**Six-axis machine tending arm with pedestal and double gripper**

**Who needs it and why**
- Small turning shops want one lathe to run unattended from a cart of shafts.
- We sell through dealers, who install and service the robot with ordinary hand tools.
- 400 a year.

**What it must do**
- Carry 13 kg at the tool flange, gripper included.
- Reach 1,388 mm from the vertical axis to the wrist centre.
- Swap a finished shaft for a blank in one visit to the chuck. Shafts are 50 to 60 mm across, oily, up to 3 kg each.
- Serve chucks 1,000 to 1,100 mm above the floor.
- Work anywhere round its pedestal, with no dead sector.
- Swing 120 degrees, loaded, within 1.5 s.
- Repeat a position within ±0.1 mm.
- Keep hold of the shafts, and hold its pose, if air or power fails.

**Where it stands**
- Floor area at most 700 x 550 mm, between lathe and cart.
- Arm at most 150 kg, for a dealer's workshop crane; complete machine at most 250 kg.
- Dry side of the lathe, with oil film and fine chips: IP40.
- No cables or hoses along the arm where the lathe door can catch them. Short lines at the hand are accepted.

**What it fits**
- Tool flange to ISO 9409-1-40-4-M6.
- Our controller cabinet: six 200 V servo outputs of up to 1.5 kW, and 24 V.
- Shop air at 0.5 MPa.

**Service**
- A dealer can take off the gripper and put it back in place, and find the zero of every axis, without special machines.

**Cost**
- Works cost at most €15,000 without the cabinet.
- Tooling at most €150,000 in all.

**Design reasoning**

**1. The gripper, not the payload figure, sizes the wrist**

Two parallel shafts, in grippers at right angles to each other, sit 311 mm from the J5 axis. Held level they ask 6 kg x 9.81 x 0.311 m = 18 N m. The 4.6 kg gripper adds about 11 N m at 0.25 m, so J4 and J5 must hold 30 N m.
- J4: a 200 W motor through 80 to 1 gives 35 N m.
- J5: the same motor through 93 to 1 and a 40 N m reducer gives 40 N m.
- J6 sees one shaft 108 mm off its axis, 3.2 N m, against 11 N m from 100 W.

**2. Put the shoulder at chuck height**

An arm reaches furthest level with its shoulder. A 600 mm pedestal and a J2 axis 450 mm above it give 1,050 mm, the middle of the chuck range. A gantry over the lathe would save floor, but each lathe would need its own frame.

J2 stands 130 mm forward of J1. The links are 565 mm and 690 mm, the second offset by 65 mm, so the reach is 130 + 565 + 693 = 1,388 mm. With J2 on the J1 axis, the links would be 130 mm longer and the payload alone would add 17 N m to J2.

**3. Hide the J2 motor in the joint**

Stretched out, the loaded arm asks an estimated 511 N m of J2 and 223 N m of J3. A 1.5 kW motor and a 161 to 1 cycloidal reducer hold 600 N m at J2; 750 W through a belt and a 115 to 1 reducer hold 265 N m at J3.

The J2 motor is 175 mm long. Outside the reducer it would stand far out of the shoulder, so it starts inside the upper arm's hub, which swings in a fork, and its end reaches out through the near cheek. The reducer sits in the far cheek. A hollow steel trunnion in the near cheek carries the other side in a 150 x 176 x 13 bearing. That bearing floats by 0.5 mm, because the reducer's own bearing locates the arm. J3 and J5 follow the same rule.

**4. Keep the joint centres free for the harness**

The harness must stay inside, so motors move off the axes that it uses, except at J2, where it passes round the motor.
- J1: the motor hangs 81 mm off the axis and drives a hollow reducer through 23 and 85 teeth, 120 to 1 in all. A tube of 39 mm bore carries the leads.
- J2: a nylon guide leads them between motor and trunnion.
- J3: a motor on the axis would fill the way through the trunnion or stand far out of the elbow, so it sits 187 mm down the upper arm and drives by belt.
- J4: a hollow reducer with a 23 mm tube. Behind it the harness lies in 2.25 loose turns of 34 mm radius, which take up 200 degrees each way.

Only the gripper's lines run outside, from a valve box on the forearm. Clamps at both ends keep pull off the fittings.

**5. Turn past a full circle, and still stop**

A fixed J1 stop cannot allow 380 degrees. The shoulder's dog therefore drags a second stop 21 degrees each way along a track in the base. It ends against a urethane bar, estimated to absorb 680 J; the loaded arm brings about 600 J, a thin margin that a full-speed run must prove before release. J2 and J3 have pairs of urethane buffers. J4 to J6 rely on the controller's limits.

**6. Hold on when supplies fail**

Every motor has a spring-applied brake. Each jaw has 275 N from air and 80 N from a spring. On 120 degree V pads with friction of 0.1, that holds 4 x 205 N x 0.1 = 82 N along a shaft that weighs 29 N. Springs alone hold 18 N, too little for an upright shaft, so pilot check valves lock the air in.

**7. Fourteen castings on a small tooling budget**

€150,000 over fourteen different castings is under €11,000 each. That points to sand patterns and core boxes, not die-casting dies. Welded links would need no patterns, but every arm would pay for fitting and straightening.
- Moving links and cast covers are A356, to save load on J2 and the crane. The link walls fall from 8 mm at the shoulder to 5 mm at the forearm.
- The base stands still, so it is cast iron.
- Cast faces have 1.5 degrees of draft, and machined ones mostly 2.5 mm of stock.
- One forearm cover fits both sides, which saves a pattern.

**8. A pedestal top that welding cannot twist**

The column is 300 mm square tube, 6 mm thick. A plate faced after welding would need a machine that takes the whole pedestal. Instead the top plate is machined loose and bolted down on levelling shims. The floor plate runs 370 mm back, under the cable duct.

**Making**
- Pedestal: plasma-cut S235 plate and sawn tube, welded; duct of 2 mm laser-cut and bent sheet.
- Castings: sand-cast, milled, drilled in jigs where the spindle cannot reach, painted.
- Gears: 16MnCr5, hobbed and case-hardened, with ground bores or registers.
- Trunnions and output hubs: turned C45.
- Fingers: milled 6061; V pads: milled brass, which is kind to finished shafts.
- Cable guide: printed PA12, as 400 a year does not repay a mould.
- Bought: motors, reducers, bearings, belts, gripper cylinders, valves, connectors, seals and buffers.

**Assembly and service**
1. Weld the pedestal, then shim and bolt its top plate.
2. Fit the J1 motor from below and its reducer from above, then the stop parts.
3. Screw the shoulder to J1 and fit the cable tube.
4. Lower the upper arm into the fork. Fit the J2 reducer from the far side; then motor, guide and trunnion from the near side.
5. Build elbow, forearm and wrist on the bench, and set them into the upper arm. Add the J3 hub, trunnion, motor and belt.
6. Thread, clip and plug the harness while the windows that it needs are open. Set the zeros, then close the remaining covers on liquid gasket.
7. Bolt the arm to the pedestal; add gripper, hose clamps and duct.

With its air tubes and switch leads taken off, four screws free the gripper bracket, and a pilot and a dowel bring it back to its place. Reamed holes at each axis take a zeroing pin or gauge.

**Check against the brief**
- Payload 13 kg: J2 and J3 hold it on estimated masses. At the wrist it holds with the load's centre within about 0.25 m of the J4 and J5 axes and 0.08 m of the J6 axis. Structure to be tested. The gripper leaves 8.4 kg for parts, of which J4 holds (35 - 11) / (9.81 x 0.311) = 7.9 kg at the pads.
- Reach: met, 1,388 mm.
- Shafts: size and weight met, the pads take 48 to 62 mm, and two of 3 kg with the gripper ask 30 N m. Grip in motion to be tested: at full reach, J1's hardest start of 15 rad/s² pulls with 3 x 15 x 1.7 = 77 N along an oily shaft, close to the 82 N that the pads hold. J2's, with (1,500 - 511) / 72 = 14 rad/s² at its peak torque, pulls with 3 x (9.81 + 14 x 1.57) = 95 N along an upright one, more than they hold. With a shaft in hand the controller must therefore hold J1 to 6 rad/s² and 3 rad/s, for 3 x 6 x 1.7 = 31 N along it, or 3 x 3² x 1.4 = 38 N if it points outward, and J2 to J6 together to 10 m/s² at the pads, for 3 x (9.81 + 10) = 59 N along an upright one. These limits have still to be set, and J2 to J6 limited further, in speed too, while J1 swings: all at once, along a tilted shaft, they allow about 3 x (10 + √(9.81² + 10.2² + 12.6²)) = 87 N, and each m/s at which the hand moves in or out can add 3 x 2 x 3 = 18 N. Brake stops and the J1 stop are to be tried with oily shafts held.
- One visit: two grippers and half a turn of J6 allow it; whether the second shaft, 216 mm from the first, clears chuck and door has to be checked for each lathe.
- Chuck height: met; with the hand level and the shaft 108 mm off the J6 axis, the wrist may be 160 mm off shoulder height, which costs 10 mm of level reach.
- Full circle: met, 380 degrees.
- Swing: to be tested. With an estimated 72 kg m², 1,100 N m gives 15 rad/s², so 120 degrees take about 0.8 s. With shafts held they take 2.09 / 3 + 3 / 6 = 1.2 s.
- ±0.1 mm: to be tested. J1's gear play alone is 0.2 / 63.75 / 32.5 x 1,388 = 0.13 mm at full reach, so programs should approach from one side.
- Air or power failure: brakes and locked air are there to hold; brake torque and leakage to be tested. An upright shaft slips once the air has leaked away. That misses the brief: before release the springs must give well over 80 x 29 / 18 = 129 N a jaw, and whether air still opens the jaws has to be worked out.
- Floor area: met, 610 x 460 mm of 700 x 550 mm.
- Mass: met on estimate, 130 kg of 150 for the arm and under 230 kg of 250 in all; the first machine has to be weighed.
- IP40: to be tested. Gaskets, seals and plugs in the zeroing holes serve it.
- Lines inside: met up to the forearm. From there two loops of about 0.8 m run free to the grippers, and programs must keep them clear of the lathe door. The door must close only on the controller's signal that the hand is out, an output still to be provided; the dealer wires this at each lathe and tries it ahead of the first run.
- Tool flange: met, with a 50 mm pilot and four M6 on a 40 mm circle.
- Cabinet and air: met, no motor is above 1.5 kW and the grippers use 0.5 MPa.
- Dealer service: met for the gripper, by four screws, a pilot and a dowel. All six axes have zeroing holes, but the gauges for J4 and J6 aren't in the model yet.
- Cost and tooling: not costed; before release parts and labour have to be added up against €15,000, and patterns, core boxes and jigs against €150,000. Sand castings, the shared cover, repeated motors and the shimmed top plate serve them.

Weak spots still open: a full-speed blow on a stop calls for a bearing inspection, and its load on the bearings has to be worked out. With J5 folded fully back the hose clamp passes only about 3 mm from the valve cover; if the casting's tolerance can use that up, the clamp must move or J5's 120 degrees shrink.

The model still has the 80 N jaw springs.

design.py (build123d, millimetres) builds the pieces and their assembly, and ends with product, the parts list, where each made piece names the folder of its shop programs. Its other words: bodies: what moves as one, the first standing still; joins: how the copies of a body hold; joints: a tree, each at 0 in the pose drawn; stops: copies that meet at the end of a range; couples: gears, screws, belts and cables; followers: pushed along until they touch; cables: drawn only; order: each copy with the way it comes from, and how far; show: about six seconds of the product at work; stands: false if it is held, hung or bolted down; mounted: what a wall, door or bench holds; pushed: stays until it is moved on; yearly: how many are made in a year; spec: the ratings, loads, sizes and flows of such a product; drives: what moves each axis; tools: tool points with their payload; tolerances: datums, sizes and fits that matter, by piece. Part 1 of 5:

FILE: design.py
"""Six-axis machine tending arm, 13 kg, 1388 mm reach, with its pedestal and double gripper."""
import math
from collections import namedtuple
from functools import cache

from build123d import *


# ---------------------------------------------------------------- axes and pose
PEDESTAL_H = 600
J2_X, J2_Z = 130, 450
UPPER_ARM = 565
ELBOW_OFFSET = 65
FOREARM = 690
FLANGE = 97
POSE = {"J1": 6, "J2": -33.5, "J3": 146, "J4": 0, "J5": 67.5, "J6": 0}
LIMITS = {"J1": (-190, 190), "J2": (-90, 150), "J3": (-10, 157.5), "J4": (-200, 200), "J5": (-120, 120), "J6": (-360, 360)}

# Each link is drawn upright in a frame of its own: z along it, x forward, -y its near side.
FLOOR = Location()
BASE = Pos(0, 0, PEDESTAL_H)
SHOULDER = BASE * Rot(0, 0, POSE["J1"])
ARM = SHOULDER * Pos(J2_X, 0, J2_Z) * Rot(0, POSE["J2"], 0)
ELBOW = ARM * Pos(0, 0, UPPER_ARM) * Rot(0, POSE["J3"], 0)
FORE = ELBOW * Pos(-ELBOW_OFFSET, 0, 0) * Rot(0, 0, POSE["J4"])
WRIST = FORE * Pos(0, 0, FOREARM) * Rot(0, POSE["J5"], 0)
HAND = WRIST * Pos(0, 0, FLANGE) * Rot(0, 0, POSE["J6"])

# ---------------------------------------------------------------- shop sizes
DRAFT = math.tan(math.radians(1.5))
STOCK = 2.5  # left on cast faces that are machined
PRINT = 25  # a core's length in the sand
LEAD = 0.5  # lead-in chamfer of seats and spigots
EDGE_BREAK = 0.5  # comes off cut edges that a hand meets
FIT = 0.04  # comes off a spigot's diameter
SLIP = 0.1  # comes off a hub or trunnion that goes into a cheek
BOND = 0.1  # goes onto a bearing's seat, for retaining compound
SQUEEZE, BUSH_SQUEEZE, LEAD_GRIP = 1, 0.6, 0.2  # a rubber seal, and a thin bush or plug, are so much wider than their holes, and their ways so much tighter than their leads
JOURNAL_FIT, END_FLOAT = 0.02, 0.5  # g6: a support bearing floats on its trunnion; the reducer's own bearing locates the link
PITCH = {3: 0.5, 4: 0.7, 5: 0.8, 6: 1, 8: 1.25, 10: 1.5, 12: 1.75}
TAP_DRILL = {3: 2.5, 4: 3.3, 5: 4.2, 6: 5, 8: 6.8, 10: 8.5, 12: 10.2}
CLEAR = {3: 3.4, 4: 4.5, 5: 5.5, 6: 6.6, 8: 9, 10: 11, 12: 14}
SINK = {3: 6.5, 4: 8, 5: 10, 6: 11, 8: 15, 10: 19}
DOWEL_L = {4: 10, 6: 16, 8: 24, 10: 20}  # ISO 2338, m6 in H7
DIAMOND_L = {d: length + 2 for d, length in DOWEL_L.items()}  # a diamond pin is as long as two blind dowel holes, which keep it from walking
DIAMOND_GRIP, DIAMOND_FIT, DIAMOND_LAND = 0.02, 0.02, 0.3  # r6 goes onto a diamond pin's shank and g6 comes off its head, whose lands are so many diameters wide
WASHERS = {12: (13, 24, 2.5), 10: (10.5, 18, 1.6), 5: (5.3, 10, 1), 4: (4.3, 8, 0.5)}  # bore, across, thick
HEAD = {3: (5.5, 2.5), 4: (7, 3), 5: (8.5, 4), 6: (10, 5), 8: (13, 6), 10: (16, 8), 12: (18, 10)}  # ISO 4762: across, key
UP = (Align.CENTER, Align.CENTER, Align.MIN)
DOWN = (Align.CENTER, Align.CENTER, Align.MAX)
CENTRE = [(0, 0)]


# ---------------------------------------------------------------- outlines
# An outline is a list of circles (a, b, radius), anticlockwise, with a string drawn round them; a negative radius is a hollow.
# Across X, (a, b) is (y, z); across Y it is (x, z); across Z it is (x, y).
def point(axis, level, a=0, b=0):
    return Vector({"X": (level, a, b), "Y": (a, level, b), "Z": (a, b, level)}[axis[-1]])


def sign(side):
    return -1 if side[0] == "-" else 1


def spot(side, level, a=0, b=0):
    """A place on the face that looks toward side ("-Y"), with its z pointing out of the face."""
    return Location(Plane(point(side, level, a, b), x_dir=(0, 1, 0) if side[1] == "X" else (1, 0, 0), z_dir=point(side, sign(side))))


def ring(pcd, count, start=0, at=(0, 0)):
    turns = [math.radians(start + 360 * k / count) for k in range(count)]
    return [(at[0] + pcd / 2 * math.cos(t), at[1] + pcd / 2 * math.sin(t)) for t in turns]


def grid(first, second):
    return [(a, b) for a in first for b in second]


def both(value, about=0):
    return (about - value, about + value)


def moved(items, at):
    return [(item[0] + at[0], item[1] + at[1], *item[2:]) for item in items]


def oblong(a0, a1, b0, b1, r):
    return [(a0 + r, b0 + r, r), (a1 - r, b0 + r, r), (a1 - r, b1 - r, r), (a0 + r, b1 - r, r)]


def corners(*points):
    """The outline of a polygon (a, b, fillet radius)."""
    circles = []
    for before, (a, b, r), after in zip(points[-1:] + points[:-1], points, points[1:] + points[:1]):
        u, v = (Vector(p[0] - a, p[1] - b).normalized() for p in (before, after))
        centre = Vector(a, b) + (u + v) * (r / abs(u.cross(v).Z))
        circles.append((centre.X, centre.Y, r if v.cross(u).Z > 0 else -r))
    return circles


def inset(outline, by):
    return [(a, b, r - by) for a, b, r in outline]


def arcs(outline):
    """Start, middle and end of the string's arc on each circle."""
    def normal(c0, c1):
        return math.atan2(c1[1] - c0[1], c1[0] - c0[0]) - math.acos((c0[2] - c1[2]) / math.dist(c0[:2], c1[:2]))
    for before, (a, b, r), after in zip(outline[-1:] + outline[:-1], outline, outline[1:] + outline[:1]):
        start, end = normal(before, (a, b, r)), normal((a, b, r), after)
        sweep = (end - start) % math.tau - (math.tau if r < 0 else 0)
        yield [(a + r * math.cos(start + f * sweep), b + r * math.sin(start + f * sweep)) for f in (0, 0.5, 1)]


def loop(outline, axis="Z", level=0):
    if len(outline) == 1:
        a, b, r = outline[0]
        return Wire.make_circle(r, Plane(spot("+" + axis[-1], level, a, b)))
    spans, edges = [[point(axis, level, *p) for p in arc] for arc in arcs(outline)], []
    for arc, following in zip(spans, spans[1:] + spans[:1]):
        if (arc[0] - arc[2]).length > 1e-6:
            edges.append(Edge.make_three_point_arc(*arc))
        edges.append(Edge.make_line(arc[2], following[0]))
    return Wire(edges)


def pear(big, small, stations):
    """Places (along, across) on a pear-shaped outline, from its big circle toward the small one; each is mirrored."""
    u = Vector(small[0] - big[0], small[1] - big[1]).normalized()
    return [(big[0] + u.X * s - u.Y * t, big[1] + u.Y * s + u.X * t) for s, across in stations for t in sorted({across, -across})]


# ---------------------------------------------------------------- bodies
def prism(outline, axis, start, end):
    return Solid.extrude(Face(loop(outline, axis, start)), point(axis, end - start))


def rod(d, axis, start, end, at=(0, 0)):
    return prism([(*at, d / 2)], axis, start, end)


def tapered(outline, axis, levels, edges=()):
    """A body through (level, inset) stations; edges are (level, fillet radius)."""
    body = Solid.make_loft([loop(inset(outline, by), axis, level) for level, by in levels], ruled=True)
    way = {"X": Axis.X, "Y": Axis.Y, "Z": Axis.Z}[axis[-1]]
    for level, radius in edges:
        body = body.fillet(radius, body.faces().filter_by(way).filter_by_position(way, level - 0.01, level + 0.01)[0].edges())
    return body


def drawn(outline, start, end, edge=0, true_at=0, axis="Y"):
    """A body with draft away from the parting at 0. The outline holds at the distance true_at from the parting."""
    levels = sorted({start, end} | ({0} if start * end < 0 else set()))
    return tapered(outline, axis, [(v, DRAFT * (abs(v) - true_at)) for v in levels], [(v, edge) for v in (start, end) if edge and v])


def crowned(a0, a1, half, r0, r1=None):
    """A section across Z, whose faces at x = a0 and a1 have draft from the parting y = 0."""
    lean, r1 = DRAFT * half, r1 or r0
    return corners((a0, 0, 0), (a0 + lean, -half, r0), (a1 - lean, -half, r1), (a1, 0, 0), (a1 - lean, half, r1), (a0 + lean, half, r0))


def between(z0, z1, half=160):
    """The layer from z0 to z1, thinner toward both sides for draft."""
    lean = DRAFT * half
    return prism(corners((0, z0, 0), (half, z0 + lean, 0), (half, z1 - lean, 0), (0, z1, 0), (-half, z1 - lean, 0), (-half, z0 + lean, 0)), "X", -400, 400)


def tier(outline, z0, z1):
    """An upright body with draft on its top and bottom."""
    return prism(outline, "Z", z0 - 1, z1 + 1).intersect(between(z0, z1)).solids()[0]


def beam(rows, wall=0):
    """A smooth link through rows (z, rear x, front x, half width, rear radius, front radius); with wall, the room inside."""
    return Solid.make_loft([loop(crowned(x0 + wall, x1 - wall, half - wall, r0 - wall, r1 - wall), "Z", z) for z, x0, x1, half, r0, r1 in rows])


def hood(outline, side, seat, height, wall, edge, screws=(), boss=6.5):
    """The outside and the hollow of a cast cover that lies on seat, with a boss for each screw."""
    s = sign(side)
    low, top = seat - s * STOCK, seat + s * height
    outside = tapered(outline, side, [(low, -DRAFT * STOCK), (top, DRAFT * height)], [(top, edge)])
    hollow = tapered(outline, side, [(low - s, wall - 0.2), (top - s * wall, wall + 1.3 * DRAFT * height)], [(top - s * wall, max(edge - wall, 2))])
    return outside, hollow.cut(*bosses(side, low - 2 * s, top, screws, boss)) if screws else hollow


def bosses(side, start, end, places, radius=6.5):
    return [tapered([(a, b, radius)], side, [(start, 0), (end, -1.3 * DRAFT * abs(end - start))]) for a, b in places]


# ---------------------------------------------------------------- machined features
# side: the way that the face looks; level and top: its coordinate; at: places on it.
Facing = namedtuple("Facing", "side level outline over band", defaults=(5, 0))  # an open face; band: only a rim so wide is metal
Seat = namedtuple("Seat", "side level outline over band", defaults=(5, 0))  # a sunk face with walls
BackFace = namedtuple("BackFace", "side level d over")  # faced through a bore, from the side that it looks away from
Bore = namedtuple("Bore", "side top depth d cored at lead", defaults=(0, (0, 0), LEAD))  # cored: the diameter as cast
Tapped = namedtuple("Tapped", "side top m at depth through", defaults=(False,))
Drilled = namedtuple("Drilled", "side top d at depth")
Reamed = namedtuple("Reamed", "side top d at depth through", defaults=(False,))  # H7
Track = namedtuple("Track", "side top depth radius width half")  # a slot round Z, half degrees to each side of x
Sunk = namedtuple("Sunk", "side level d at over")  # a counterbore or spot face down to level


def tap_hole_depth(cut):
    return cut.depth + (0 if cut.through else 4 * PITCH[cut.m])


def track_loop(cut):
    first, middle, last = (Pos(0, 0, cut.top - cut.depth) * Rot(0, 0, angle) * Pos(cut.radius, 0) for angle in (-cut.half, 0, cut.half))
    h = cut.width / 2
    spans = [[first * Pos(h, 0), middle * Pos(h, 0), last * Pos(h, 0)], [last * Pos(h, 0), last * Pos(0, h), last * Pos(-h, 0)],
             [last * Pos(-h, 0), middle * Pos(-h, 0), first * Pos(-h, 0)], [first * Pos(-h, 0), first * Pos(0, -h), first * Pos(h, 0)]]
    return Wire([Edge.make_three_point_arc(*[place.position for place in span]) for span in spans])


def cutters(cut):
    s, side = sign(cut.side), cut.side
    if isinstance(cut, Track):
        return [Solid.extrude(Face(track_loop(cut)), (0, 0, cut.depth + 1))]
    if isinstance(cut, (Facing, Seat)):
        return [prism(inset(cut.outline, -6 * isinstance(cut, Facing)), side, cut.level, cut.level + s * cut.over)]
    if isinstance(cut, BackFace):
        return [rod(cut.d, side, cut.level, cut.level - s * cut.over)]
    if isinstance(cut, Bore):
        lead = [(cut.top - s * cut.lead, 0), (cut.top, -cut.lead), (cut.top + s * 0.01, -cut.lead)] if cut.lead else [(cut.top + s * 0.01, 0)]
        return [tapered([(*cut.at, cut.d / 2)], side, [(cut.top - s * cut.depth, 0), *lead])]
    if isinstance(cut, Sunk):
        return [rod(cut.d, side, cut.level, cut.level + s * cut.over, at) for at in cut.at]
    if isinstance(cut, Drilled):
        return [rod(cut.d, side, cut.top + s, cut.top - s * cut.depth, at) for at in cut.at]
    if isinstance(cut, Reamed):
        pilots = [rod(cut.d - 0.2, side, cut.top - s * cut.depth, cut.top - s * (cut.depth + 1), at) for at in cut.at if not cut.through]
        return cutters(Drilled(*cut[:5])) + pilots
    holes = [rod(cut.m, side, cut.top + s, cut.top - s * cut.depth, at) for at in cut.at]
    return holes + [rod(TAP_DRILL[cut.m], side, cut.top - s * cut.depth, cut.top - s * tap_hole_depth(cut), at) for at in cut.at if not cut.through]


def machine(cuts):
    """Cuts faces, seats, bores and holes into the part that is being built."""
    for cut in cuts:
        add(cutters(cut), mode=Mode.SUBTRACT)


def screwed(side, level, m, at, depth, over):
    """Counterbored clearance holes; the heads bear on level."""
    return [Sunk(side, level, SINK[m], at, over), Drilled(side, level, CLEAR[m], at, depth)]


def dowelled(side, level, d, at):
    """Blind holes for dowels that stand half in each piece."""
    return Reamed(side, level, d, at, DOWEL_L[d] / 2 + 1)


def machined_casting(skin, room, cuts):
    with BuildPart() as casting:
        add(skin)
        add(room, mode=Mode.SUBTRACT)
        machine(cuts)
    return casting.part


# A turned piece about Z: outside and inside are steps (diameter, from, to), with z rising; nose: the lead-in at its low end, in radius and length.
Turned = namedtuple("Turned", "outside inside cuts nose", defaults=((), (LEAD, LEAD)))


def chamfered(steps, way):
    """The (radius, z) corners of a row of steps, with a lead-in on each outer corner but those of drilled holes; way is 1 outside, -1 inside."""
    points = []
    for k, (d, z0, z1) in enumerate(steps):
        r = d / 2
        opens = [(way > 0 or d > 12) and (not 0 <= n < len(steps) or way * (d - steps[n][0]) > 4 * LEAD) for n in (k - 1, k + 1)]
        points += [(r - way * LEAD, z0), (r, z0 + LEAD)] if opens[0] else [(r, z0)]
        points += [(r, z1 - LEAD), (r - way * LEAD, z1)] if opens[1] else [(r, z1)]
    return points


def outer_corners(piece):
    (d, z, _), (less, length) = piece.outside[0], piece.nose
    return [(d / 2 - less, z), (d / 2, z + length), *chamfered(piece.outside, 1)[2:]]


def turned_section(piece):
    return Face(Wire.make_polygon([(r, 0, z) for r, z in outer_corners(piece) + chamfered(piece.inside, -1)[::-1]]))


def turned(piece):
    with BuildPart() as part:
        revolve(turned_section(piece), Axis.Z)
        machine(piece.cuts)
    return part.part


# A plate across Z, cut from sheet or milled from a block.
Plate = namedtuple("Plate", "outline thickness windows cuts", defaults=((), ()))


def plate(piece):
    with BuildPart() as part:
        extrude(Face(loop(piece.outline), [loop(window) for window in piece.windows]), piece.thickness, dir=(0, 0, 1))
        machine(piece.cuts)
    return part.part


def holes(d, places):
    return [[(a, b, d / 2)] for a, b in places]


def slots(d, places, play):
    return [[(a, b - play, d / 2), (a, b + play, d / 2)] for a, b in places]


# ================================================================ bought drive units
# Flanges are the standard ones, and lengths those of stock motors with brake and encoder. Shafts and the reducers' cases are as ordered
Motor = namedtuple("Motor", "name frame pilot pcd m flange stator brake encoder brake_d encoder_d shaft shaft_l key grams")
MOTOR_1500 = Motor("AC servo motor 1.5 kW 200 V, 4.8 N m, with short shaft, oil seal, 24 V brake, thermal protector and absolute encoder", 100, 95, 115, 8, 10, 95, 52, 28, 90, 70, 16, 28, 5, 6000)
MOTOR_750 = Motor("AC servo motor 750 W 200 V, 2.4 N m, with 24 V brake, thermal protector and absolute encoder", 80, 70, 90, 6, 8, 78, 35, 22, 74, 52, 16, 32, 5, 3300)
MOTOR_200 = Motor("AC servo motor 200 W 200 V, 0.64 N m, with 24 V brake, thermal protector and absolute encoder", 60, 50, 70, 4, 7, 52, 28, 18, 56, 40, 11, 24, 4, 1300)
MOTOR_100 = Motor("AC servo motor 100 W 200 V, 0.32 N m, with 24 V brake, thermal protector, absolute encoder and flying leads", 40, 30, 46, 3, 5, 54, 30, 18, 38, 30, 8, 16, 3, 650)
MOTOR_PILOT_H = 2.5


def motor_holes(motor, at=(0, 0)):
    return ring(motor.pcd, 4, 45, at)


def motor_socket(motor, which):
    """The mouth of the power socket (-1) or the encoder socket (1), which look along x."""
    return (motor.frame / 2 - 1, which * motor.encoder_d / 5, -motor.stator - motor.brake - motor.encoder / 2)


def make_motor_stator(motor):
    """The flange lies on z = 0 and the shaft points up."""
    corner = motor.pcd / 2 + motor.m
    with BuildPart() as stator:
        with BuildSketch():
            Rectangle(motor.frame, motor.frame)
            Circle(corner, mode=Mode.INTERSECT)
        extrude(amount=-motor.stator)
        with BuildSketch(Plane.XY.offset(-motor.flange)):  # ways for the screw heads and the key
            with PolarLocations(corner, 4, 45):
                SlotOverall(2 * motor.m + SINK[motor.m], SINK[motor.m])
        extrude(amount=-motor.stator, mode=Mode.SUBTRACT)
        Cylinder((motor.pilot - FIT) / 2, MOTOR_PILOT_H, align=UP)
        chamfer(stator.edges().group_by(Axis.Z)[-1], LEAD)
        with Locations(*motor_holes(motor)):
            Hole(CLEAR[motor.m] / 2, motor.flange)
        add(rod(motor.frame / 2 + 1, "Z", -motor.flange, 6 - motor.stator), mode=Mode.SUBTRACT)
        Hole(motor.shaft / 2 + 0.05)
    return stator.part


def make_motor_rotor(motor):
    with BuildPart() as rotor:
        add(rod(motor.shaft, "Z", -motor.stator - motor.brake - motor.encoder / 2, motor.shaft_l))
        chamfer(rotor.edges().group_by(Axis.Z)[-1], LEAD)
        add(rod(motor.frame / 2, "Z", -motor.flange - 0.3, 6.3 - motor.stator))  # magnets
        add(rod(0.7 * motor.brake_d, "Z", -motor.stator - 5, -motor.stator - 8))  # brake disc
        with Locations((motor.shaft / 2 - 0.1 * motor.key, 0, motor.shaft_l - 2)):  # parallel key
            Box(motor.key, motor.key - FIT, motor.shaft_l - 6, align=DOWN)
    return rotor.part


def make_motor_brake(motor):
    with BuildPart() as brake:
        add(rod(motor.brake_d, "Z", -motor.stator, -motor.stator - motor.brake))
        chamfer(brake.edges().group_by(Axis.Z)[0], 1.5)
        add(rod(0.7 * motor.brake_d + 2, "Z", -motor.stator - 4.7, -motor.stator - 8.3), mode=Mode.SUBTRACT)
        Hole(motor.shaft / 2 + 0.5, motor.stator + motor.brake)
    return brake.part


def make_motor_encoder(motor):
    top = -motor.stator - motor.brake
    with BuildPart() as encoder:
        add(rod(motor.encoder_d, "Z", top, top - motor.encoder))
        fillet(encoder.edges().group_by(Axis.Z)[0], 2)
        for which in (-1, 1):  # keyed sockets, or the glands of flying leads
            with Locations(motor_socket(motor, which)):
                Box(motor.frame / 2 - 2, 0.3 * motor.encoder_d, 0.6 * motor.encoder, align=(Align.MAX, Align.CENTER, Align.CENTER))
        add(rod(motor.shaft + 1, "Z", top, top - motor.encoder / 2 - 1), mode=Mode.SUBTRACT)
    return encoder.part


def keyway_top(motor):
    return motor.shaft / 2 + 0.4 * motor.key + 0.2


def keyed_bore(motor, z0, z1):
    return [rod(motor.shaft + FIT, "Z", z0, z1), prism(oblong(0, keyway_top(motor), *both(motor.key / 2), 0), "Z", z0, z1)]


# A reducer's flange lies on z = 0 and its output looks up. Bolts and dowels: (circle, count, size, first angle).
# The output's rim centres what it drives, the screws carry the torque, and one diamond pin clocks it.
# Its input is a shaft of that diameter and bore; end: (diameter, z) of the face that takes a gear or pulley. Grams: case, output, input.
Reducer = namedtuple("Reducer", "name ratio od flange bolts body depth out_z out_d proud out_bolts dowels shaft bore end end_bolts grams")
J1_UNIT = Reducer("hollow cycloidal reducer 50C with output seal, 32.5 to 1, 490 N m, bore 50", 32.5, 210, 14, (192, 12, 8, 15), 172, 21, 44, 160, 16,
                  (100, 8, 10, 22.5), (120, 1, 10, 0), 60, 50, (78, -24), (64, 6, 5, 0), (6400, 4100, 590))
J2_UNIT = Reducer("sealed cycloidal reducer 60N with grease inlet and outlet, 161 to 1, 600 N m", 161, 186, 14, (170, 12, 8, 15), 150, 30, 38, 140, 8,
                  (120, 8, 10, 22.5), (120, 1, 10, 0), 30, 0, (30, 52), None, (3400, 5600, 400))
J3_UNIT = Reducer("sealed cycloidal reducer 140 with grease inlet and outlet, input on its own bearings, 115 to 1, 268 N m", 115, 140, 10, (127, 12, 6, 15), 114, 44, 22, 100, 4,
                  (76, 8, 8, 22.5), (76, 1, 6, 90), 44, 20, (44, 24), (32, 4, 4, 45), (3900, 900, 600))
J4_UNIT = Reducer("strain wave reducer, slim-flange hollow unit 25, 50 to 1, 39 N m, bore 29", 50, 112, 9, (102, 12, 4, 15), 90, 27.5, 21, 76, 3,
                  (57, 12, 4, 15), (67, 1, 4, 0), 35, 29, (42, -33.5), (35.5, 6, 3, 0), (1550, 450, 150))
J5_UNIT = Reducer("strain wave reducer, housed hollow unit 20, 51.5 long, input on its own two bearings, 100 to 1, 40 N m, 82 peak", 100, 90, 8.5, (82, 12, 3, 15), 70, 0, 36.5, 58, 3,
                  (47, 8, 4, 22.5), (47, 1, 4, 0), 30, 21, (30, -10), (25.5, 6, 3, 0), (720, 470, 190))
J5_STUB = 5  # its input stands so far out of the output's face
J6_UNIT = Reducer("strain wave reducer, flat gearhead unit 17, 50 to 1, 11 N m", 50, 80, 5, (72, 8, 3, 22.5), 60, 15, 11, 46, 2.5,
                  (17, 6, 4, 0), (34, 1, 4, 90), 18, 0, (18, -12), None, (460, 95, 22))
J1_TUBE_FLANGE, J1_TUBE_BOLTS = 80, (70, 4, 4, 45)
# Grease inlet and outlet: through the output flange at J1 and J3, in the back of the case at J2.
J1_PORT_D, J1_PORTS, J2_PORTS, J3_PORTS = 6, grid([-44], (-48, -60)), ring(100, 2, 90), ring(J3_UNIT.out_bolts[0], 2)


def bolts(pattern, at=(0, 0)):
    return ring(pattern[0], pattern[1], pattern[3], at)


def reducer_threads(unit, part):
    """The tapped holes of a reducer's case, output or input."""
    if part == "output":
        ports = [Tapped("+Z", unit.out_z, 6, J3_PORTS, unit.out_z - 3, True)] * (unit is J3_UNIT)
        return [Tapped("+Z", unit.out_z, pattern[2], bolts(pattern), min(2 * pattern[2] + 2, unit.out_z - 4), True) for pattern in [unit.out_bolts] + [J1_TUBE_BOLTS] * (unit is J1_UNIT)] + ports
    if part == "input" and unit.end_bolts:
        return [Tapped("+Z" if unit.end[1] > 0 else "-Z", unit.end[1], unit.end_bolts[2], bolts(unit.end_bolts), min(unit.end_bolts[2] + 4, 8), True)]
    if part == "case" and unit is J2_UNIT:
        return [Tapped("-Z", -unit.depth, 10, J2_PORTS, unit.depth + 3, True)]
    if part == "case" and unit is J6_UNIT:
        return [Tapped("-Z", -unit.depth, MOTOR_100.m, motor_holes(MOTOR_100), 8, True)]
    return []


def input_collar(unit):
    """The diameter and the ends of the input's lowest step."""
    if unit is J2_UNIT:
        return 40, -3.7, 2.7
    return (unit.end[0], unit.end[1], unit.end[1] + 9) if unit.end[1] < 0 else (unit.shaft, -unit.depth, 0)


def make_reducer_case(unit):
    with BuildPart() as case:
        add(rod(unit.body - FIT, "Z", -unit.depth, unit.out_z - unit.proud))
        Cylinder(unit.od / 2, unit.flange, align=UP)
        chamfer([edge for edge in case.edges().filter_by(GeomType.CIRCLE) if edge.radius > unit.body / 2 or not -1 < edge.arc_center.Z < unit.flange + 0.5], LEAD)
        with Locations(*bolts(unit.bolts)):
            Hole(CLEAR[unit.bolts[2]] / 2)
        add(rod(unit.out_d + 0.6, "Z", 3, unit.out_z), mode=Mode.SUBTRACT)  # the output turns in here, on its own bearing
        d, z0, z1 = input_collar(unit)
        add([rod(d + 0.6, "Z", z0 - 0.3, z1 + 0.3), rod(unit.shaft + 0.6, "Z", z0, 3)], mode=Mode.SUBTRACT)
        if unit is J6_UNIT:
            add(rod(MOTOR_100.pilot, "Z", -unit.depth, 3 - unit.depth), mode=Mode.SUBTRACT)
        machine(reducer_threads(unit, "case"))
    return case.part


def make_reducer_output(unit):
    with BuildPart() as disc:
        add(rod(unit.out_d, "Z", 3.3, unit.out_z))
        chamfer(disc.edges().filter_by(GeomType.CIRCLE), LEAD)
        if unit is not J6_UNIT:
            Hole(unit.shaft / 2 + 0.3)
        if unit is J1_UNIT:
            machine([Drilled("+Z", unit.out_z, J1_PORT_D, J1_PORTS, unit.out_z)])
        machine([*reducer_threads(unit, "output"), dowelled("+Z", unit.out_z, unit.dowels[2], bolts(unit.dowels))])
    return disc.part


def make_reducer_input(unit):
    end_z = unit.end[1]
    collar_d, low, high = input_collar(unit)
    with BuildPart() as shaft:
        add(rod(collar_d, "Z", low, high))
        chamfer(shaft.edges().group_by(Axis.Z)[0], LEAD)
        add(rod(unit.shaft, "Z", high, end_z if end_z > 0 else unit.out_z + J5_STUB if unit is J5_UNIT else unit.out_z - 1 if unit.bore else 3))
        if unit is J2_UNIT:  # the input gear, keyed to the motor's shaft
            add(keyed_bore(MOTOR_1500, end_z - 22, end_z), mode=Mode.SUBTRACT)
        if unit is J6_UNIT:  # the wave generator, keyed likewise
            add(keyed_bore(MOTOR_100, end_z, 3), mode=Mode.SUBTRACT)
        if unit.bore:
            Hole(unit.bore / 2)
        machine(reducer_threads(unit, "input"))
    return shaft.part


Bearing = namedtuple("Bearing", "bore od width grams")
J2_BEARING, J3_BEARING, J5_BEARING = Bearing(150, 176, 13, 450), Bearing(80, 100, 10, 150), Bearing(55, 72, 9, 83)


def make_bearing_ring(bearing, outer):
    section, gap = (bearing.od - bearing.bore) / 2, 0.1 * outer
    with BuildPart() as race:
        with BuildSketch(Plane.XZ) as profile:
            with Locations((bearing.bore / 2, 0)):
                Rectangle(section, bearing.width, align=Align.MIN)
            chamfer(profile.vertices(), 0.3)
            with BuildSketch(Plane.XZ, mode=Mode.PRIVATE) as inner:
                Rectangle(bearing.bore / 2 + 0.3 * section + gap, bearing.width, align=Align.MIN)
                with Locations((bearing.bore / 2 + 0.35 * section, bearing.width / 2)):
                    Circle(0.22 * section + gap)
            add(inner.sketch_local, mode=Mode.SUBTRACT if outer else Mode.INTERSECT)
        revolve(axis=Axis.Z)
    return race.part


J1_SEAL, J6_SEAL = (45, 62, 8), (50, 58, 4)  # shaft, bore, width


def make_shaft_seal(shaft, bore, width):
    r, h = shaft / 2, (bore + 0.2 - shaft) / 2  # its rubber rim is 0.2 over the bore
    section = [(0.9, 0), (1, 0.1), (1, 1), (0.72, 1), (0.72, 0.3), (0.35, 0.3), (0.35, 0.95), (0.2, 0.95), (0, 0.7), (0.18, 0.25), (0.2, 0)]
    with BuildPart() as seal:
        with BuildSketch(Plane.XZ):
            Polygon(*[(r + a * h, b * width) for a, b in section], align=None)
        revolve(axis=Axis.Z)
    return seal.part


# ---------------------------------------------------------------- toothed belts, HTD 5M
Belt = namedtuple("Belt", "teeth width motor_teeth driven_teeth")
J3_BELT, J4_BELT, J5_BELT = Belt(104, 15, 26, 32), Belt(48, 9, 20, 32), Belt(96, 9, 30, 28)
BELT_PITCH, BELT_LAND, BELT_BACK = 5, 0.57, 1.2
BELT_TOOTH = [(0.55, 1.95), (1.1, 1.55), (1.42, 0.8), (1.5, 0)]
GROOVE_W, GROOVE_DEPTH = 3.2, 2.2
PULLEY_HUB = 7


def pitch_radius(teeth):
    return teeth * BELT_PITCH / math.tau


def pulley_d(teeth):
    return 2 * (pitch_radius(teeth) - BELT_LAND)


def belt_run(belt):
    """The distance between the pulleys and the slope of the runs."""
    r0, r1, centres = pitch_radius(belt.driven_teeth), pitch_radius(belt.motor_teeth), belt.teeth * BELT_PITCH / 2
    for _ in range(20):
        slope = math.asin((r0 - r1) / centres)
        centres = (belt.teeth * BELT_PITCH - math.pi * (r0 + r1) - 2 * slope * (r0 - r1)) / (2 * math.cos(slope))
    return centres, slope


def on_belt(belt, s, h):
    """The point s along the loop and h outside the pitch line. The driven pulley is at the origin, the motor's along x."""
    (centres, a), r0, r1 = belt_run(belt), pitch_radius(belt.driven_teeth), pitch_radius(belt.motor_teeth)
    run, wrap = centres * math.cos(a), r1 * (math.pi - 2 * a)
    if s < run:
        return (r0 + h) * math.sin(a) + s * math.cos(a), (r0 + h) * math.cos(a) - s * math.sin(a)
    if s < run + wrap:
        t = math.pi / 2 - a - (s - run) / r1
        return centres + (r1 + h) * math.cos(t), (r1 + h) * math.sin(t)
    s -= run + wrap
    if s < run:
        return centres + (r1 + h) * math.sin(a) - s * math.cos(a), -(r1 + h) * math.cos(a) - s * math.sin(a)
    t = a - math.pi / 2 - (s - run) / r0
    return (r0 + h) * math.cos(t), (r0 + h) * math.sin(t)


def pulley_turns(belt):
    """The angles at which a groove of the driven pulley and of the motor's pulley takes a tooth of the belt."""
    centres, a = belt_run(belt)
    to_tooth = (BELT_PITCH / 2 - centres * math.cos(a)) % BELT_PITCH
    return [90 - math.degrees(a + s / pitch_radius(n)) for s, n in ((-BELT_PITCH / 2, belt.driven_teeth), (to_tooth, belt.motor_teeth))]


def make_belt(belt):
    flank = [(-u, h) for u, h in BELT_TOOTH[::-1]] + BELT_TOOTH
    teeth = [on_belt(belt, (k + 0.5) * BELT_PITCH + u, -BELT_LAND - h) for k in range(belt.teeth) for u, h in flank]
    back = [(0, 0, pitch_radius(belt.driven_teeth) + BELT_BACK), (belt_run(belt)[0], 0, pitch_radius(belt.motor_teeth) + BELT_BACK)]
    with BuildPart() as band:
        extrude(Face(loop(back, "Z", -belt.width / 2), [Wire.make_polygon([(x, y, -belt.width / 2) for x, y in teeth])]), belt.width, dir=(0, 0, 1))
    return band.part


def grooves(teeth, z0, z1):
    bottom = pulley_d(teeth) / 2 - GROOVE_DEPTH + GROOVE_W / 2
    return [prism([(*p, GROOVE_W / 2), (*q, GROOVE_W / 2)], "Z", z0, z1) for p, q in zip(ring(2 * bottom, teeth), ring(2 * bottom + 4, teeth))]


def pulley_hub_d(motor):
    return motor.shaft + 14


def pulley_middle(belt):
    """From the hub's end to the middle of the belt."""
    return PULLEY_HUB + 2 + belt.width / 2


def make_motor_pulley(belt, motor):
    d, face = pulley_d(belt.motor_teeth), (PULLEY_HUB + 1, PULLEY_HUB + belt.width + 3)
    with BuildPart() as pulley:
        add(rod(d, "Z", *face))
        add(grooves(belt.motor_teeth, *face), mode=Mode.SUBTRACT)
        add([rod(d + 5, "Z", face[0] - 1, face[0]), rod(d + 5, "Z", face[1], face[1] + 1), rod(pulley_hub_d(motor), "Z", 0, PULLEY_HUB)])
        add(keyed_bore(motor, 0, face[1] + 1), mode=Mode.SUBTRACT)
        add(rod(4, "+X", 0, motor.shaft + 7, (0, PULLEY_HUB / 2)), mode=Mode.SUBTRACT)
    return pulley.part


def driven_pulley(piece, belt):
    with BuildPart() as pulley:
        add(turned(piece))
        add(grooves(belt.driven_teeth, *piece.outside[-1][1:]), mode=Mode.SUBTRACT)
    return pulley.part


# ---------------------------------------------------------------- nylon P-clips for the harness
WRIST_CLIP, LEAD_CLIP, FORE_CLIP, TRUNK_CLIP, WIDE_CLIP = 7, 10, 14.5, 17, 21  # each is as wide as the leads in it
CLIP_W, CLIP_T = 12, 1.4
POST_L, POST_FLATS, POST_STUD, POST_UNDERCUT, POST_THREAD = 30, 8, 8, 1.2, 10  # M5 standoffs
CLIP_LEGS = 2 * CLIP_T


def clip_reach(d):
    """From the bundle's middle across to the screw."""
    return d / 2 + 8


def clip_height(d):
    return d / 2 + CLIP_T


def make_clip(d):
    """It lies on z = 0; the bundle runs along y, and the screw is toward +x."""
    with BuildPart() as clip:
        add(prism(oblong(0, clip_reach(d) + 6, 0, CLIP_LEGS, 0), "Y", *both(CLIP_W / 2)))
        fillet(clip.edges().filter_by(Axis.Z).group_by(Axis.X)[-1], 0.4 * CLIP_W)
        add(rod(d + 2 * CLIP_T - 0.02, "Y", *both(CLIP_W / 2), (0, clip_height(d))))
        add(rod(d, "Y", *both(CLIP_W / 2), (0, clip_height(d))), mode=Mode.SUBTRACT)
        with Locations((clip_reach(d), 0)):
            Hole(2.65)
    return clip.part


def make_clip_post():
    with BuildPart() as post:
        Cylinder(0.59 * POST_FLATS, POST_L, align=UP)
        chamfer(post.edges().filter_by(GeomType.CIRCLE), 0.08 * POST_FLATS)
        with BuildSketch():
            RegularPolygon(POST_FLATS / 2, 6, major_radius=False, rotation=30)
        extrude(amount=POST_L, mode=Mode.INTERSECT)
        add(rod(5, "Z", POST_L - POST_THREAD, POST_L), mode=Mode.SUBTRACT)
        add([rod(5 - 1.3 * PITCH[5], "Z", 0, -POST_UNDERCUT), rod(5, "Z", -POST_UNDERCUT, -POST_STUD)])
        chamfer(post.edges().group_by(Axis.Z)[0], 0.6 * PITCH[5])
    return post.part


# ================================================================ pedestal
COLUMN, COLUMN_WALL, COLUMN_R = 300, 6, 12
PEDESTAL_PLATE = 20
FOOT_BOLTS = grid(both(125), both(125))
FOOT_DOWELS = [(-95, -130), (95, 130)]
ANCHORS = grid((-335, 205), both(195))
FLOOR_PLATE = Plate(oblong(-370, 240, *both(230), 20), PEDESTAL_PLATE, [*holes(26, ANCHORS), oblong(*both(110), *both(110), 30)])
# A flange is welded into the column's mouth. The top plate is machined loose and bolted to it, on shims that take up the weld's warp
TOP_SCREWS, TOP_GRIP = grid(both(118), both(60)) + grid(both(60), both(118)), 9
TOP_SHIM, TOP_GAP, TOP_HOLE = 6, 1, 200
COLUMN_FLANGE_TOP, COLUMN_TOP = PEDESTAL_H - PEDESTAL_PLATE - TOP_SHIM, PEDESTAL_H - PEDESTAL_PLATE - TOP_GAP
TOP_PLATE = Plate(oblong(*both(COLUMN / 2), *both(COLUMN / 2), COLUMN_R), PEDESTAL_PLATE, holes(TOP_HOLE, CENTRE),
                  [Tapped("+Z", PEDESTAL_PLATE, 12, FOOT_BOLTS, PEDESTAL_PLATE, True), dowelled("+Z", PEDESTAL_PLATE, 8, FOOT_DOWELS),
                   *screwed("+Z", TOP_GRIP, 10, TOP_SCREWS, TOP_GRIP, PEDESTAL_PLATE - TOP_GRIP)])
DUCT_T, DUCT_BEND = 2, 2
DUCT_HALF, DUCT_REAR, DUCT_FRONT, DUCT_SLOPE = 105, -346, -163, 96
DUCT_LOW, DUCT_TOP = PEDESTAL_PLATE + 2, PEDESTAL_H + 214
DUCT_FLANGE, DUCT_FLANGE_TOP = 26, PEDESTAL_H - 4
DUCT_SCREWS = grid(both(DUCT_HALF + 15), (70, PEDESTAL_H - 38))
DUCT_MOUTH = (45, 80)  # half width and height of the way out for the machine cables
DUCT_MOUTH_OUTLINE = oblong(*both(DUCT_MOUTH[0]), 0, DUCT_LOW + DUCT_MOUTH[1], 15)
COLUMN_CUTS = [Tapped("-X", -COLUMN / 2, 6, DUCT_SCREWS, COLUMN_WALL, True)]
COLUMN_FLANGE_Z, COLUMN_FLANGE_IN = COLUMN_FLANGE_TOP - PEDESTAL_PLATE, COLUMN_WALL + 0.1
COLUMN_FLANGE = Plate(inset(TOP_PLATE.outline, COLUMN_FLANGE_IN), PEDESTAL_PLATE, holes(TOP_HOLE, CENTRE),
                      [Tapped("+Z", PEDESTAL_PLATE, 10, TOP_SCREWS, PEDESTAL_PLATE, True),
                       Drilled("-X", COLUMN_FLANGE_IN - COLUMN / 2, 9, moved(DUCT_SCREWS[1::2], (0, -COLUMN_FLANGE_Z)), 5)])  # room for the duct screws' tips


def duct_outline(by=0):
    r = DUCT_T + DUCT_BEND
    return inset(corners((DUCT_REAR, DUCT_LOW - 20, r), (0, DUCT_LOW - 20, r), (0, DUCT_TOP, r), (DUCT_REAR + DUCT_SLOPE, DUCT_TOP, r), (DUCT_REAR, DUCT_TOP - DUCT_SLOPE, r)), by)


def duct_side_outline(front):
    r = DUCT_T + DUCT_BEND
    return corners((DUCT_REAR, DUCT_LOW, 0), (front, DUCT_LOW, 0), (front, DUCT_FLANGE_TOP, 0), (DUCT_FRONT, DUCT_FLANGE_TOP, 0),
                   (DUCT_FRONT, DUCT_TOP, 0), (DUCT_REAR + DUCT_SLOPE, DUCT_TOP, r), (DUCT_REAR, DUCT_TOP - DUCT_SLOPE, r))


def make_floor_plate():
    with BuildPart() as floor:
        add(plate(FLOOR_PLATE))
        chamfer(floor.edges().group_by(Axis.Z)[-1], EDGE_BREAK)
    return floor.part


def make_top_plate():
    return plate(TOP_PLATE)


def make_column_flange():
    return plate(COLUMN_FLANGE)


def make_column():
    with BuildPart() as column:
        with BuildSketch(Plane.XY.offset(PEDESTAL_PLATE)):
            RectangleRounded(COLUMN, COLUMN, COLUMN_R)
            RectangleRounded(COLUMN - 2 * COLUMN_WALL, COLUMN - 2 * COLUMN_WALL, COLUMN_R - COLUMN_WALL, mode=Mode.SUBTRACT)
        extrude(amount=COLUMN_TOP - PEDESTAL_PLATE)
        chamfer(column.faces().sort_by(Axis.Z)[-1].outer_wire().edges(), EDGE_BREAK)
        machine(COLUMN_CUTS)
    return column.part


def make_duct_far_side():
    x, y, r = -COLUMN / 2, DUCT_HALF, DUCT_BEND
    flange = corners((x - 8, y - DUCT_T, 0), (x, y - DUCT_T, r + DUCT_T), (x, y + DUCT_FLANGE, 0), (x - DUCT_T, y + DUCT_FLANGE, 0), (x - DUCT_T, y, r), (x - 8, y, 0))
    with BuildPart() as side:
        add(prism(duct_side_outline(x - 8), "Y", y - DUCT_T, y))
        chamfer([edge for edge in side.edges().group_by(Axis.Y)[-1] if edge.center().Z > DUCT_FLANGE_TOP + 1 or edge.center().X < DUCT_REAR + 1], EDGE_BREAK)
        add(prism(flange, "Z", DUCT_LOW, DUCT_FLANGE_TOP))
        chamfer(side.edges().group_by(Axis.Y)[-1].sort_by(Axis.X)[0], EDGE_BREAK)
        machine([Drilled("+X", x, CLEAR[6], DUCT_SCREWS, DUCT_T)])
    return side.part


def make_duct_near_side():
    with BuildPart() as side:
        add(make_duct_far_side().mirror(Plane.XZ))
    return side.part


def make_duct_back():
    half = DUCT_HALF - DUCT_T
    with BuildPart() as back:
        add(prism(duct_outline(), "Y", -half, half))
        add(prism(duct_outline(DUCT_T), "Y", -half, half), mode=Mode.SUBTRACT)
        add(prism(oblong(DUCT_REAR, DUCT_FRONT, DUCT_LOW, DUCT_TOP, 0), "Y", -half, half), mode=Mode.INTERSECT)
        chamfer(back.edges().group_by(Axis.X)[-1].sort_by(Axis.Z)[-1], EDGE_BREAK)
        add(tapered(DUCT_MOUTH_OUTLINE, "X", [(DUCT_REAR, -EDGE_BREAK), (DUCT_REAR + EDGE_BREAK, 0), (DUCT_REAR + DUCT_T, 0)]), mode=Mode.SUBTRACT)
    return back.part


# ================================================================ base and J1
FOOT, FOOT_H, FOOT_SEAT = 300, 35, 30
FOOT_HALF = FOOT / 2 - 0.5  # across, so that it goes into the vise
BASE_R, BASE_WALL, BASE_DECK, BASE_TOP = 130, 8, 215, 234
BOX_HALF, BOX_REAR = 105, -144
J1_SEAT = BASE_TOP
J1_OUT = J1_SEAT + J1_UNIT.out_z
J1_DECK = (184, 194)  # carries the motor and closes the gear case
MODULE, PINION_TEETH, GEAR_TEETH, BACKLASH = 1.5, 23, 85, 0.1
J1_MOTOR_AT = (-MODULE * (PINION_TEETH + GEAR_TEETH) / 2, 0)
BOTTOM_RECESS = 7
BOTTOM_OUTLINE = [(0, 0, 137), (-125.5, 50, 14), (-125.5, -50, 14)]
BOTTOM_SCREWS = ring(260, 6)[:3] + ring(260, 6)[4:]
PANEL_OUTLINE = oblong(*both(BOX_HALF), 12, 212, 10)
PANEL_SCREWS = grid(both(BOX_HALF - 7), (40, 112, 203))
LUG_HOLES, LUG_TOP, LUG_HALF = grid(both(88), both(118)), BASE_DECK - 2.5, 136  # take the transport brackets
LEAD_Y, BASE_CLIP_X, BASE_POST_Z = 65, 10, J1_DECK[0] - 7.5  # the leads run along both sides of the J1 motor
BASE_POSTS = [(BASE_CLIP_X, -LEAD_Y - clip_reach(TRUNK_CLIP)), (BASE_CLIP_X, LEAD_Y + clip_reach(LEAD_CLIP))]
GEAR_CASE = [(0, 0, 100), (*J1_MOTOR_AT, 26)]
GREASE_PORT, GREASE_SEAT = (0, J1_DECK[1] + 6), 134  # the gear case's drain, on the far side
BASE_EARTH_AT = (25, 199)
# Each axis has a pair of reamed holes that a pin or gauge lines up at its zero. J1's are in the shoulder's lug and the base
J1_ZERO = [(-138, 32)]
# J1 turns more than once round, so its dog drags a stop along a track. 1 degree past the range the stop meets a bar of hard urethane,
# which lies in the track's end and is long enough to halt the loaded arm and its drive from full speed before it swells to fill the track
STOP_SWING, STOP_CRUSH, STOP_LOBES, STOP_HALF, STOP_REACH, STOP_NECK, STOP_PLAY = 21, 35, 18, 12, 152, 12, 0.2
STOP_TRACK = Track("+Z", BASE_TOP, 26, 115, 20, 139)
STOP_WINDOW = Track("+Z", BASE_TOP, STOP_TRACK.depth - STOP_NECK + 0.5, BASE_R + 1, STOP_TRACK.width, STOP_SWING + STOP_CRUSH + 4)
BAR_W, BAR_H, BAR_HEAD = 15, 25, STOP_TRACK.width + 0.4  # the bar has room to swell; its head is pressed into the track
BASE_CUTS = [
    Facing("-Z", 0, oblong(*both(FOOT / 2), *both(FOOT / 2), 30), 7, 70),
    Seat("-Z", BOTTOM_RECESS, inset(BOTTOM_OUTLINE, -1), BOTTOM_RECESS, 30),
    Drilled("-Z", 0, CLEAR[12], FOOT_BOLTS, FOOT_H),
    dowelled("-Z", 0, 8, FOOT_DOWELS),
    Tapped("-Z", BOTTOM_RECESS, 4, BOTTOM_SCREWS, 10),
    Facing("+Z", BASE_TOP, [(0, 0, BASE_R + 3)], 7, 52),
    Bore("+Z", J1_SEAT, 20, J1_UNIT.body, J1_UNIT.body - 5),
    Bore("+Z", J1_DECK[1], J1_SEAL[2], J1_SEAL[1], 50),  # the grease presses the seal onto its shoulder
    STOP_TRACK,
    STOP_WINDOW,
    Tapped("+Z", J1_SEAT, 8, bolts(J1_UNIT.bolts), 20, True),
    Reamed("+Z", BASE_DECK, 6, J1_ZERO, 10),
    Seat("-X", BOX_REAR, oblong(*both(BOX_HALF + 2), -12, BASE_DECK + 12, 11), 8, 75),
    Tapped("-X", BOX_REAR, 4, [*PANEL_SCREWS, BASE_EARTH_AT], 9),
    *[Seat(side, sign(side) * 111, oblong(*both(31, x), FOOT_SEAT, FOOT_SEAT + 26, 10.5), 42) for side in ("-Y", "+Y") for x in both(133)],  # flats for the washers
    Tapped("-Y", -FOOT_HALF, 6, [(0, 15)], 10),  # earth point
    Sunk("+Y", GREASE_SEAT, 20, [GREASE_PORT], 4),
    Tapped("+Y", GREASE_SEAT, 10, [GREASE_PORT], 10),
    Drilled("+Y", GREASE_SEAT, TAP_DRILL[10], [GREASE_PORT], GREASE_SEAT - GEAR_CASE[0][2] + 1),
]
J1_MOTOR_SEAT = Seat("-Z", J1_DECK[0], oblong(-134, -28, *both(54), 21), 4)
J1_MOTOR_PILOT = Bore("-Z", J1_DECK[0], MOTOR_PILOT_H + 0.5, MOTOR_1500.pilot, 74, J1_MOTOR_AT, 0)
BASE_JIG = [Tapped("-Z", J1_DECK[0], 8, motor_holes(MOTOR_1500, J1_MOTOR_AT), 13), Tapped("-Z", BASE_POST_Z, 5, BASE_POSTS, 10),
            Tapped("+Z", LUG_TOP, 6, LUG_HOLES, 14)]


@cache
def base_skin():
    lugs = crowned(-99, 103, LUG_HALF, 6)
    with BuildPart() as skin:
        with BuildSketch(Plane.XZ):  # column, blended into the foot
            add(Face(loop(corners((0, 10, 0), (BASE_R + 14, 10, 0), (BASE_R + 14, FOOT_H - 4, 0), (BASE_R, FOOT_H - 2, 13), (BASE_R, BASE_DECK - 8, 0), (0, BASE_DECK - 8, 0)))))
        revolve(axis=Axis.Z)
        add(tier(crowned(*both(FOOT / 2 + 1), FOOT_HALF, 22), -6, FOOT_H + 1))
        add(tier(crowned(BOX_REAR - 4.5, 0, BOX_HALF, 3), 10, BASE_DECK + 0.5))
        add(tier(lugs, 160, BASE_DECK + 0.5) & between(186, 300))  # transport lugs, on gussets
        add(Solid.make_loft([loop(crowned(-45, 45, 112, 6), "Z", 95), loop(crowned(-97, 101, 135, 6), "Z", 192)]))
        add(tier([(0, 0, BASE_R + 3)], 200, BASE_TOP + 5))
        add(drawn(corners((70, 20, 8), (FOOT / 2 + 6, 20, 8), (70, 135, 8)), -78, 78, 4))  # front rib
    return skin.part


@cache
def base_room():
    r = BASE_R - BASE_WALL
    with BuildPart() as room:
        add(prism(oblong(BOX_REAR + 14, -40, *both(BOX_HALF - BASE_WALL), 8), "Z", 26, J1_DECK[0] - STOCK))
        add(tier([(0, 0, r)], -PRINT, 100))
        add(rod(2 * r, "Z", 90, J1_DECK[0] - STOCK))
        add(tier(crowned(-136.8, -60, 57, 10), -PRINT + 2, 100))  # the motor's way in
        add(drawn(oblong(BOX_REAR - PRINT, -100, 24, J1_DECK[0] - 1.6, 8), -90, 90) & prism(oblong(-200, 0, *both(100), 0), "Z", 0, 400))
        add(rod(2 * r + 30, "Z", J1_DECK[0] - STOCK, J1_DECK[1]) & rod(2 * 134, "Z", 0, 300), mode=Mode.SUBTRACT)
        add([rod(16, "Z", BASE_POST_Z, J1_DECK[0], at) for at in BASE_POSTS], mode=Mode.SUBTRACT)
        add([rod(d, "Z", J1_DECK[0] - 10, J1_DECK[1] + 5, at) for d, at in ((74, J1_MOTOR_AT), (50, (0, 0)))])
        add(prism(GEAR_CASE, "Z", J1_DECK[1], J1_SEAT - 20))
        add(rod(J1_UNIT.body - 5, "Z", J1_SEAT - 30, J1_SEAT))
        add(tier([(0, 0, J1_UNIT.body / 2 - 2)], J1_SEAT - 5, BASE_TOP + PRINT + 5))
    return room.part

def make_base():
    return machined_casting(base_skin(), base_room(), [J1_MOTOR_SEAT, J1_MOTOR_PILOT, *BASE_CUTS, *BASE_JIG])


def in_track(angle, out=0):
    return ring(2 * (STOP_TRACK.radius + out), 1, angle)[0]


def trailing_stop(fillet_r=6.2):
    """Two lobes run in the track, and the nose reaches out through the window; the shoulder's skirt keeps it in."""
    r, waist = STOP_TRACK.width / 2 - STOP_PLAY, 20
    (x, y), back = in_track(STOP_LOBES), STOP_TRACK.radius + 8
    side = [(STOP_REACH - 3, STOP_HALF - 3, 3), (back + fillet_r, STOP_HALF + fillet_r, -fillet_r), (x, y, r)]
    outline = [*side, (x - waist, 0, -waist), *[(a, -b, radius) for a, b, radius in side[::-1]]]
    return Plate(outline, STOP_TRACK.depth + 2, cuts=[Seat("-Z", STOP_NECK, oblong(back, STOP_REACH + 1, *both(30), 11), STOP_NECK)])


def make_trailing_stop():
    return plate(trailing_stop())


def stop_bar():
    """Its tip touches the trailing stop's lobe at the end of the swing."""
    half, fillet_r = BAR_W / 2, 10.5
    start = STOP_SWING + STOP_LOBES + 2 * math.degrees(math.asin((STOP_TRACK.width / 2 - STOP_PLAY + half) / (2 * STOP_TRACK.radius)))
    return Plate([(*in_track(start, 0.1), half), (0, 0, STOP_TRACK.radius + half), (*in_track(STOP_TRACK.half), BAR_HEAD / 2),
                  (*in_track(STOP_TRACK.half - 6, 0.1 - half - fillet_r), -fillet_r), (0, 0, half - STOP_TRACK.radius)], BAR_H)


def make_stop_bar():
    return plate(stop_bar())


BOTTOM_PLATE = Plate(BOTTOM_OUTLINE, 2, holes(CLEAR[4], BOTTOM_SCREWS))


def make_bottom_plate():
    return plate(BOTTOM_PLATE)


PANEL_H, PANEL_WALL = 18, 5
PANEL_OUT, PANEL_IN = BOX_REAR - PANEL_H, BOX_REAR - PANEL_H + PANEL_WALL
SOCKET_D, SOCKET_FLANGE, SOCKET_HOLES = 42, 50.8, 39.7  # MIL-DTL-5015 shell 28
POWER_FLANGE, POWER_HOLES, POWER_CUTOUT, POWER_T = (43.4, 113), (32, 103), (35, 86), 5  # rectangular bulkhead housing, size 16 B
SOCKET_REACH = 18  # behind the cover's face
POWER_AT, SIGNAL_AT = SOCKETS = grid(both(LEAD_Y), [115])
SOCKET_SCREWS = grid(both(SOCKET_HOLES / 2, SIGNAL_AT[0]), both(SOCKET_HOLES / 2, SIGNAL_AT[1]))
POWER_SCREWS = grid(both(POWER_HOLES[0] / 2, POWER_AT[0]), both(POWER_HOLES[1] / 2, POWER_AT[1]))
AIR_INLETS = grid(both(70), [38])  # supply and exhaust
BOARD, BOARD_HOLES, BOARD_T, STANDOFF = (64, 40), (56, 32), 1.6, 6
PLUG_H, PLUG_REACH = 8, 6.5  # of an upright plug, and of one with side entry
BATTERY_PLUGS = {"cells": (20, 0), "encoders": (-20, 0)}
BATTERY_BOARD_AT, CELL_HOLDER_AT = (0, 125), (0, 62)
BATTERY_BOARD_SCREWS = grid(both(BOARD_HOLES[0] / 2), both(BOARD_HOLES[1] / 2, BATTERY_BOARD_AT[1]))
CELL_HOLDER_SCREWS = grid(both(37), CELL_HOLDER_AT[1:])
CELL_D, CELL_L, CELL_PITCH, CELL_Z = 14.5, 50.5, 15.6, 9  # IEC size AA
CELLS = [(k * CELL_PITCH, CELL_Z) for k in (-1.5, -0.5, 0.5, 1.5)]
EARTH_AT, EARTH_SEAT, EARTH_BOSS, LUG_T, LUG_L = (-15, 176), PANEL_IN + 2, 12, 0.8, 14  # a boss, faced and left bare
PANEL_CUTS = [
    Facing("+X", BOX_REAR, PANEL_OUTLINE, 5, 16),
    Tapped("+X", PANEL_IN, 3, BATTERY_BOARD_SCREWS + CELL_HOLDER_SCREWS, PANEL_WALL, True),
    Sunk("+X", EARTH_SEAT, EARTH_BOSS + 3, [EARTH_AT], STOCK + 0.5),
    Tapped("+X", EARTH_SEAT, 4, [EARTH_AT], EARTH_SEAT - PANEL_OUT, True),
    *screwed("-X", PANEL_OUT + 5, 4, PANEL_SCREWS, PANEL_H, 6),
    Seat("-X", PANEL_IN + 0.5, oblong(*both(POWER_CUTOUT[0] / 2, POWER_AT[0]), *both(POWER_CUTOUT[1] / 2, POWER_AT[1]), 4.2), PANEL_WALL + 1),
    Bore("-X", PANEL_OUT, PANEL_WALL, SOCKET_D, at=SIGNAL_AT),
    Tapped("-X", PANEL_OUT, 4, POWER_SCREWS, PANEL_WALL, True),
    Tapped("-X", PANEL_OUT, 3, SOCKET_SCREWS, PANEL_WALL, True),
    Drilled("-X", PANEL_OUT, 12.5, AIR_INLETS, PANEL_WALL),
]


def connector_cover_casting():
    outside, hollow = hood(PANEL_OUTLINE, "-X", BOX_REAR, PANEL_H, PANEL_WALL, 2, PANEL_SCREWS)
    return outside, hollow.cut(*bosses("-X", EARTH_SEAT + STOCK, PANEL_OUT, [EARTH_AT], EARTH_BOSS / 2))


def make_connector_cover():
    return machined_casting(*connector_cover_casting(), PANEL_CUTS)


def make_power_socket():
    with BuildPart() as socket:
        with BuildSketch():
            RectangleRounded(*POWER_FLANGE, 4)
            with GridLocations(*POWER_HOLES, 2, 2):
                Circle(CLEAR[4] / 2, mode=Mode.SUBTRACT)
        extrude(amount=POWER_T)
        with BuildSketch():
            RectangleRounded(POWER_FLANGE[0], POWER_CUTOUT[1] + 7, 4)
        extrude(amount=29)
        with BuildSketch():  # the frame with its four modules
            RectangleRounded(POWER_CUTOUT[0] - 1, POWER_CUTOUT[1] - 4, 4)
        extrude(amount=-SOCKET_REACH)
        with BuildSketch(Plane.XY.offset(12)):
            RectangleRounded(*POWER_CUTOUT, 2)
        extrude(amount=17, mode=Mode.SUBTRACT)
        for y, pins, d in ((-22, 3, 4), (-7.5, 3, 4), (7.5, 8, 2.5), (22, 12, 1.6)):
            rows = 1 if pins == 3 else 2
            with Locations((0, y, 12)), GridLocations(28 * rows / pins, 6, pins // rows, rows):
                Cylinder(d / 2, 10, align=UP)
    return socket.part


def make_socket():
    with BuildPart() as socket:
        with BuildSketch():
            RectangleRounded(SOCKET_FLANGE, SOCKET_FLANGE, 4)
            with GridLocations(SOCKET_HOLES, SOCKET_HOLES, 2, 2):
                Circle(CLEAR[3] / 2, mode=Mode.SUBTRACT)
        extrude(amount=3)
        add([rod(SOCKET_D - 0.7, "Z", -SOCKET_REACH, 0), rod(44.4, "Z", 0, 20)])
        add(rod(SOCKET_D - 4, "Z", 8, 20), mode=Mode.SUBTRACT)
        with Locations((SOCKET_D / 2 - 2.5, 0, 8)):  # key
            Box(2, 3, 11, align=UP)
        with Locations((0, 0, 8)), PolarLocations(14, 18):  # the outer ring of pins
            Cylinder(0.8, 8, align=UP)
    return socket.part


def make_air_inlet():
    with BuildPart() as fitting:
        with BuildSketch():
            RegularPolygon(8.5, 6, major_radius=False)
        extrude(amount=5)
        add([rod(12, "Z", -18, 0), rod(11, "Z", 5, 14)])
        Hole(2)
    return fitting.part


def make_cell_holder():
    with BuildPart() as holder:
        with BuildSketch():
            RectangleRounded(82, 16, 3)
            with GridLocations(2 * CELL_HOLDER_SCREWS[1][0], 0, 2, 1):
                Circle(CLEAR[3] / 2, mode=Mode.SUBTRACT)
        extrude(amount=2)
        Box(64, 56, CELL_Z + 2.8, align=UP)
        add([rod(CELL_D + 0.3, "Y", *both(CELL_L / 2), at) for at in CELLS], mode=Mode.SUBTRACT)
    return holder.part


def make_cell():
    with BuildPart() as cell:
        add(rod(CELL_D, "Y", -CELL_L / 2, CELL_L / 2 - 1))
        fillet(cell.edges().filter_by(GeomType.CIRCLE), 0.5)
        add(rod(5.5, "Y", 0, CELL_L / 2))
    return cell.part


def make_earth_lug():
    with BuildPart() as lug:
        add(prism([(0, 0, 4), (0, -8, 2)], "Z", 0, LUG_T))
        add(rod(3.8, "Y", -LUG_L, -7, (0, 2.1)))
        Hole(2.15)
    return lug.part


def make_board():
    with BuildPart() as board:
        with BuildSketch():
            Rectangle(*BOARD)
            with GridLocations(*BOARD_HOLES, 2, 2):
                Circle(1.6, mode=Mode.SUBTRACT)
        extrude(amount=BOARD_T)
    return board.part


def make_battery_board():
    return make_board()


def make_hand_board():
    return make_board()


def make_standoff():
    with BuildPart() as standoff:
        with BuildSketch():
            RegularPolygon(2.75, 6, major_radius=False)
        extrude(amount=STANDOFF)
        Cylinder(1.5, 5, align=DOWN)
        add(rod(3, "Z", 0.8, STANDOFF), mode=Mode.SUBTRACT)
    return standoff.part


def gear_tip_d(teeth):
    return MODULE * (teeth + 2)


def gear_outline(teeth, level):
    """Involute teeth, 20 degrees; the first lies on x."""
    pitch, pressure = MODULE * teeth / 2, math.radians(20)
    base, root, tip = pitch * math.cos(pressure), pitch - 1.25 * MODULE, pitch + MODULE

    def half(r):
        roll = math.acos(min(base / r, 1))
        return (math.pi * MODULE / 2 - BACKLASH) / (2 * pitch) + math.tan(pressure) - pressure - math.tan(roll) + roll

    def at(r, t):
        return Vector(r * math.cos(t), r * math.sin(t), level)

    radii, edges = (root, pitch - 0.3 * MODULE, tip), []
    for k in range(teeth):
        t = math.tau * k / teeth
        edges += [Edge.make_three_point_arc(*[at(r, t - half(r)) for r in radii]), Edge.make_line(at(tip, t - half(tip)), at(tip, t + half(tip))),
                  Edge.make_three_point_arc(*[at(r, t + half(r)) for r in radii[::-1]]), Edge.make_line(at(root, t + half(root)), at(root, t + math.tau / teeth - half(root)))]
    return Face(Wire(edges))


def gear(piece, teeth):
    z0, z1 = piece.outside[-1][1:]
    with BuildPart() as wheel:
        extrude(gear_outline(teeth, z0), z1 - z0, dir=(0, 0, 1))
        add(rod(piece.outside[0][0], "Z", piece.outside[0][1], z0))
        add(turned(piece), mode=Mode.INTERSECT)
    return wheel.part
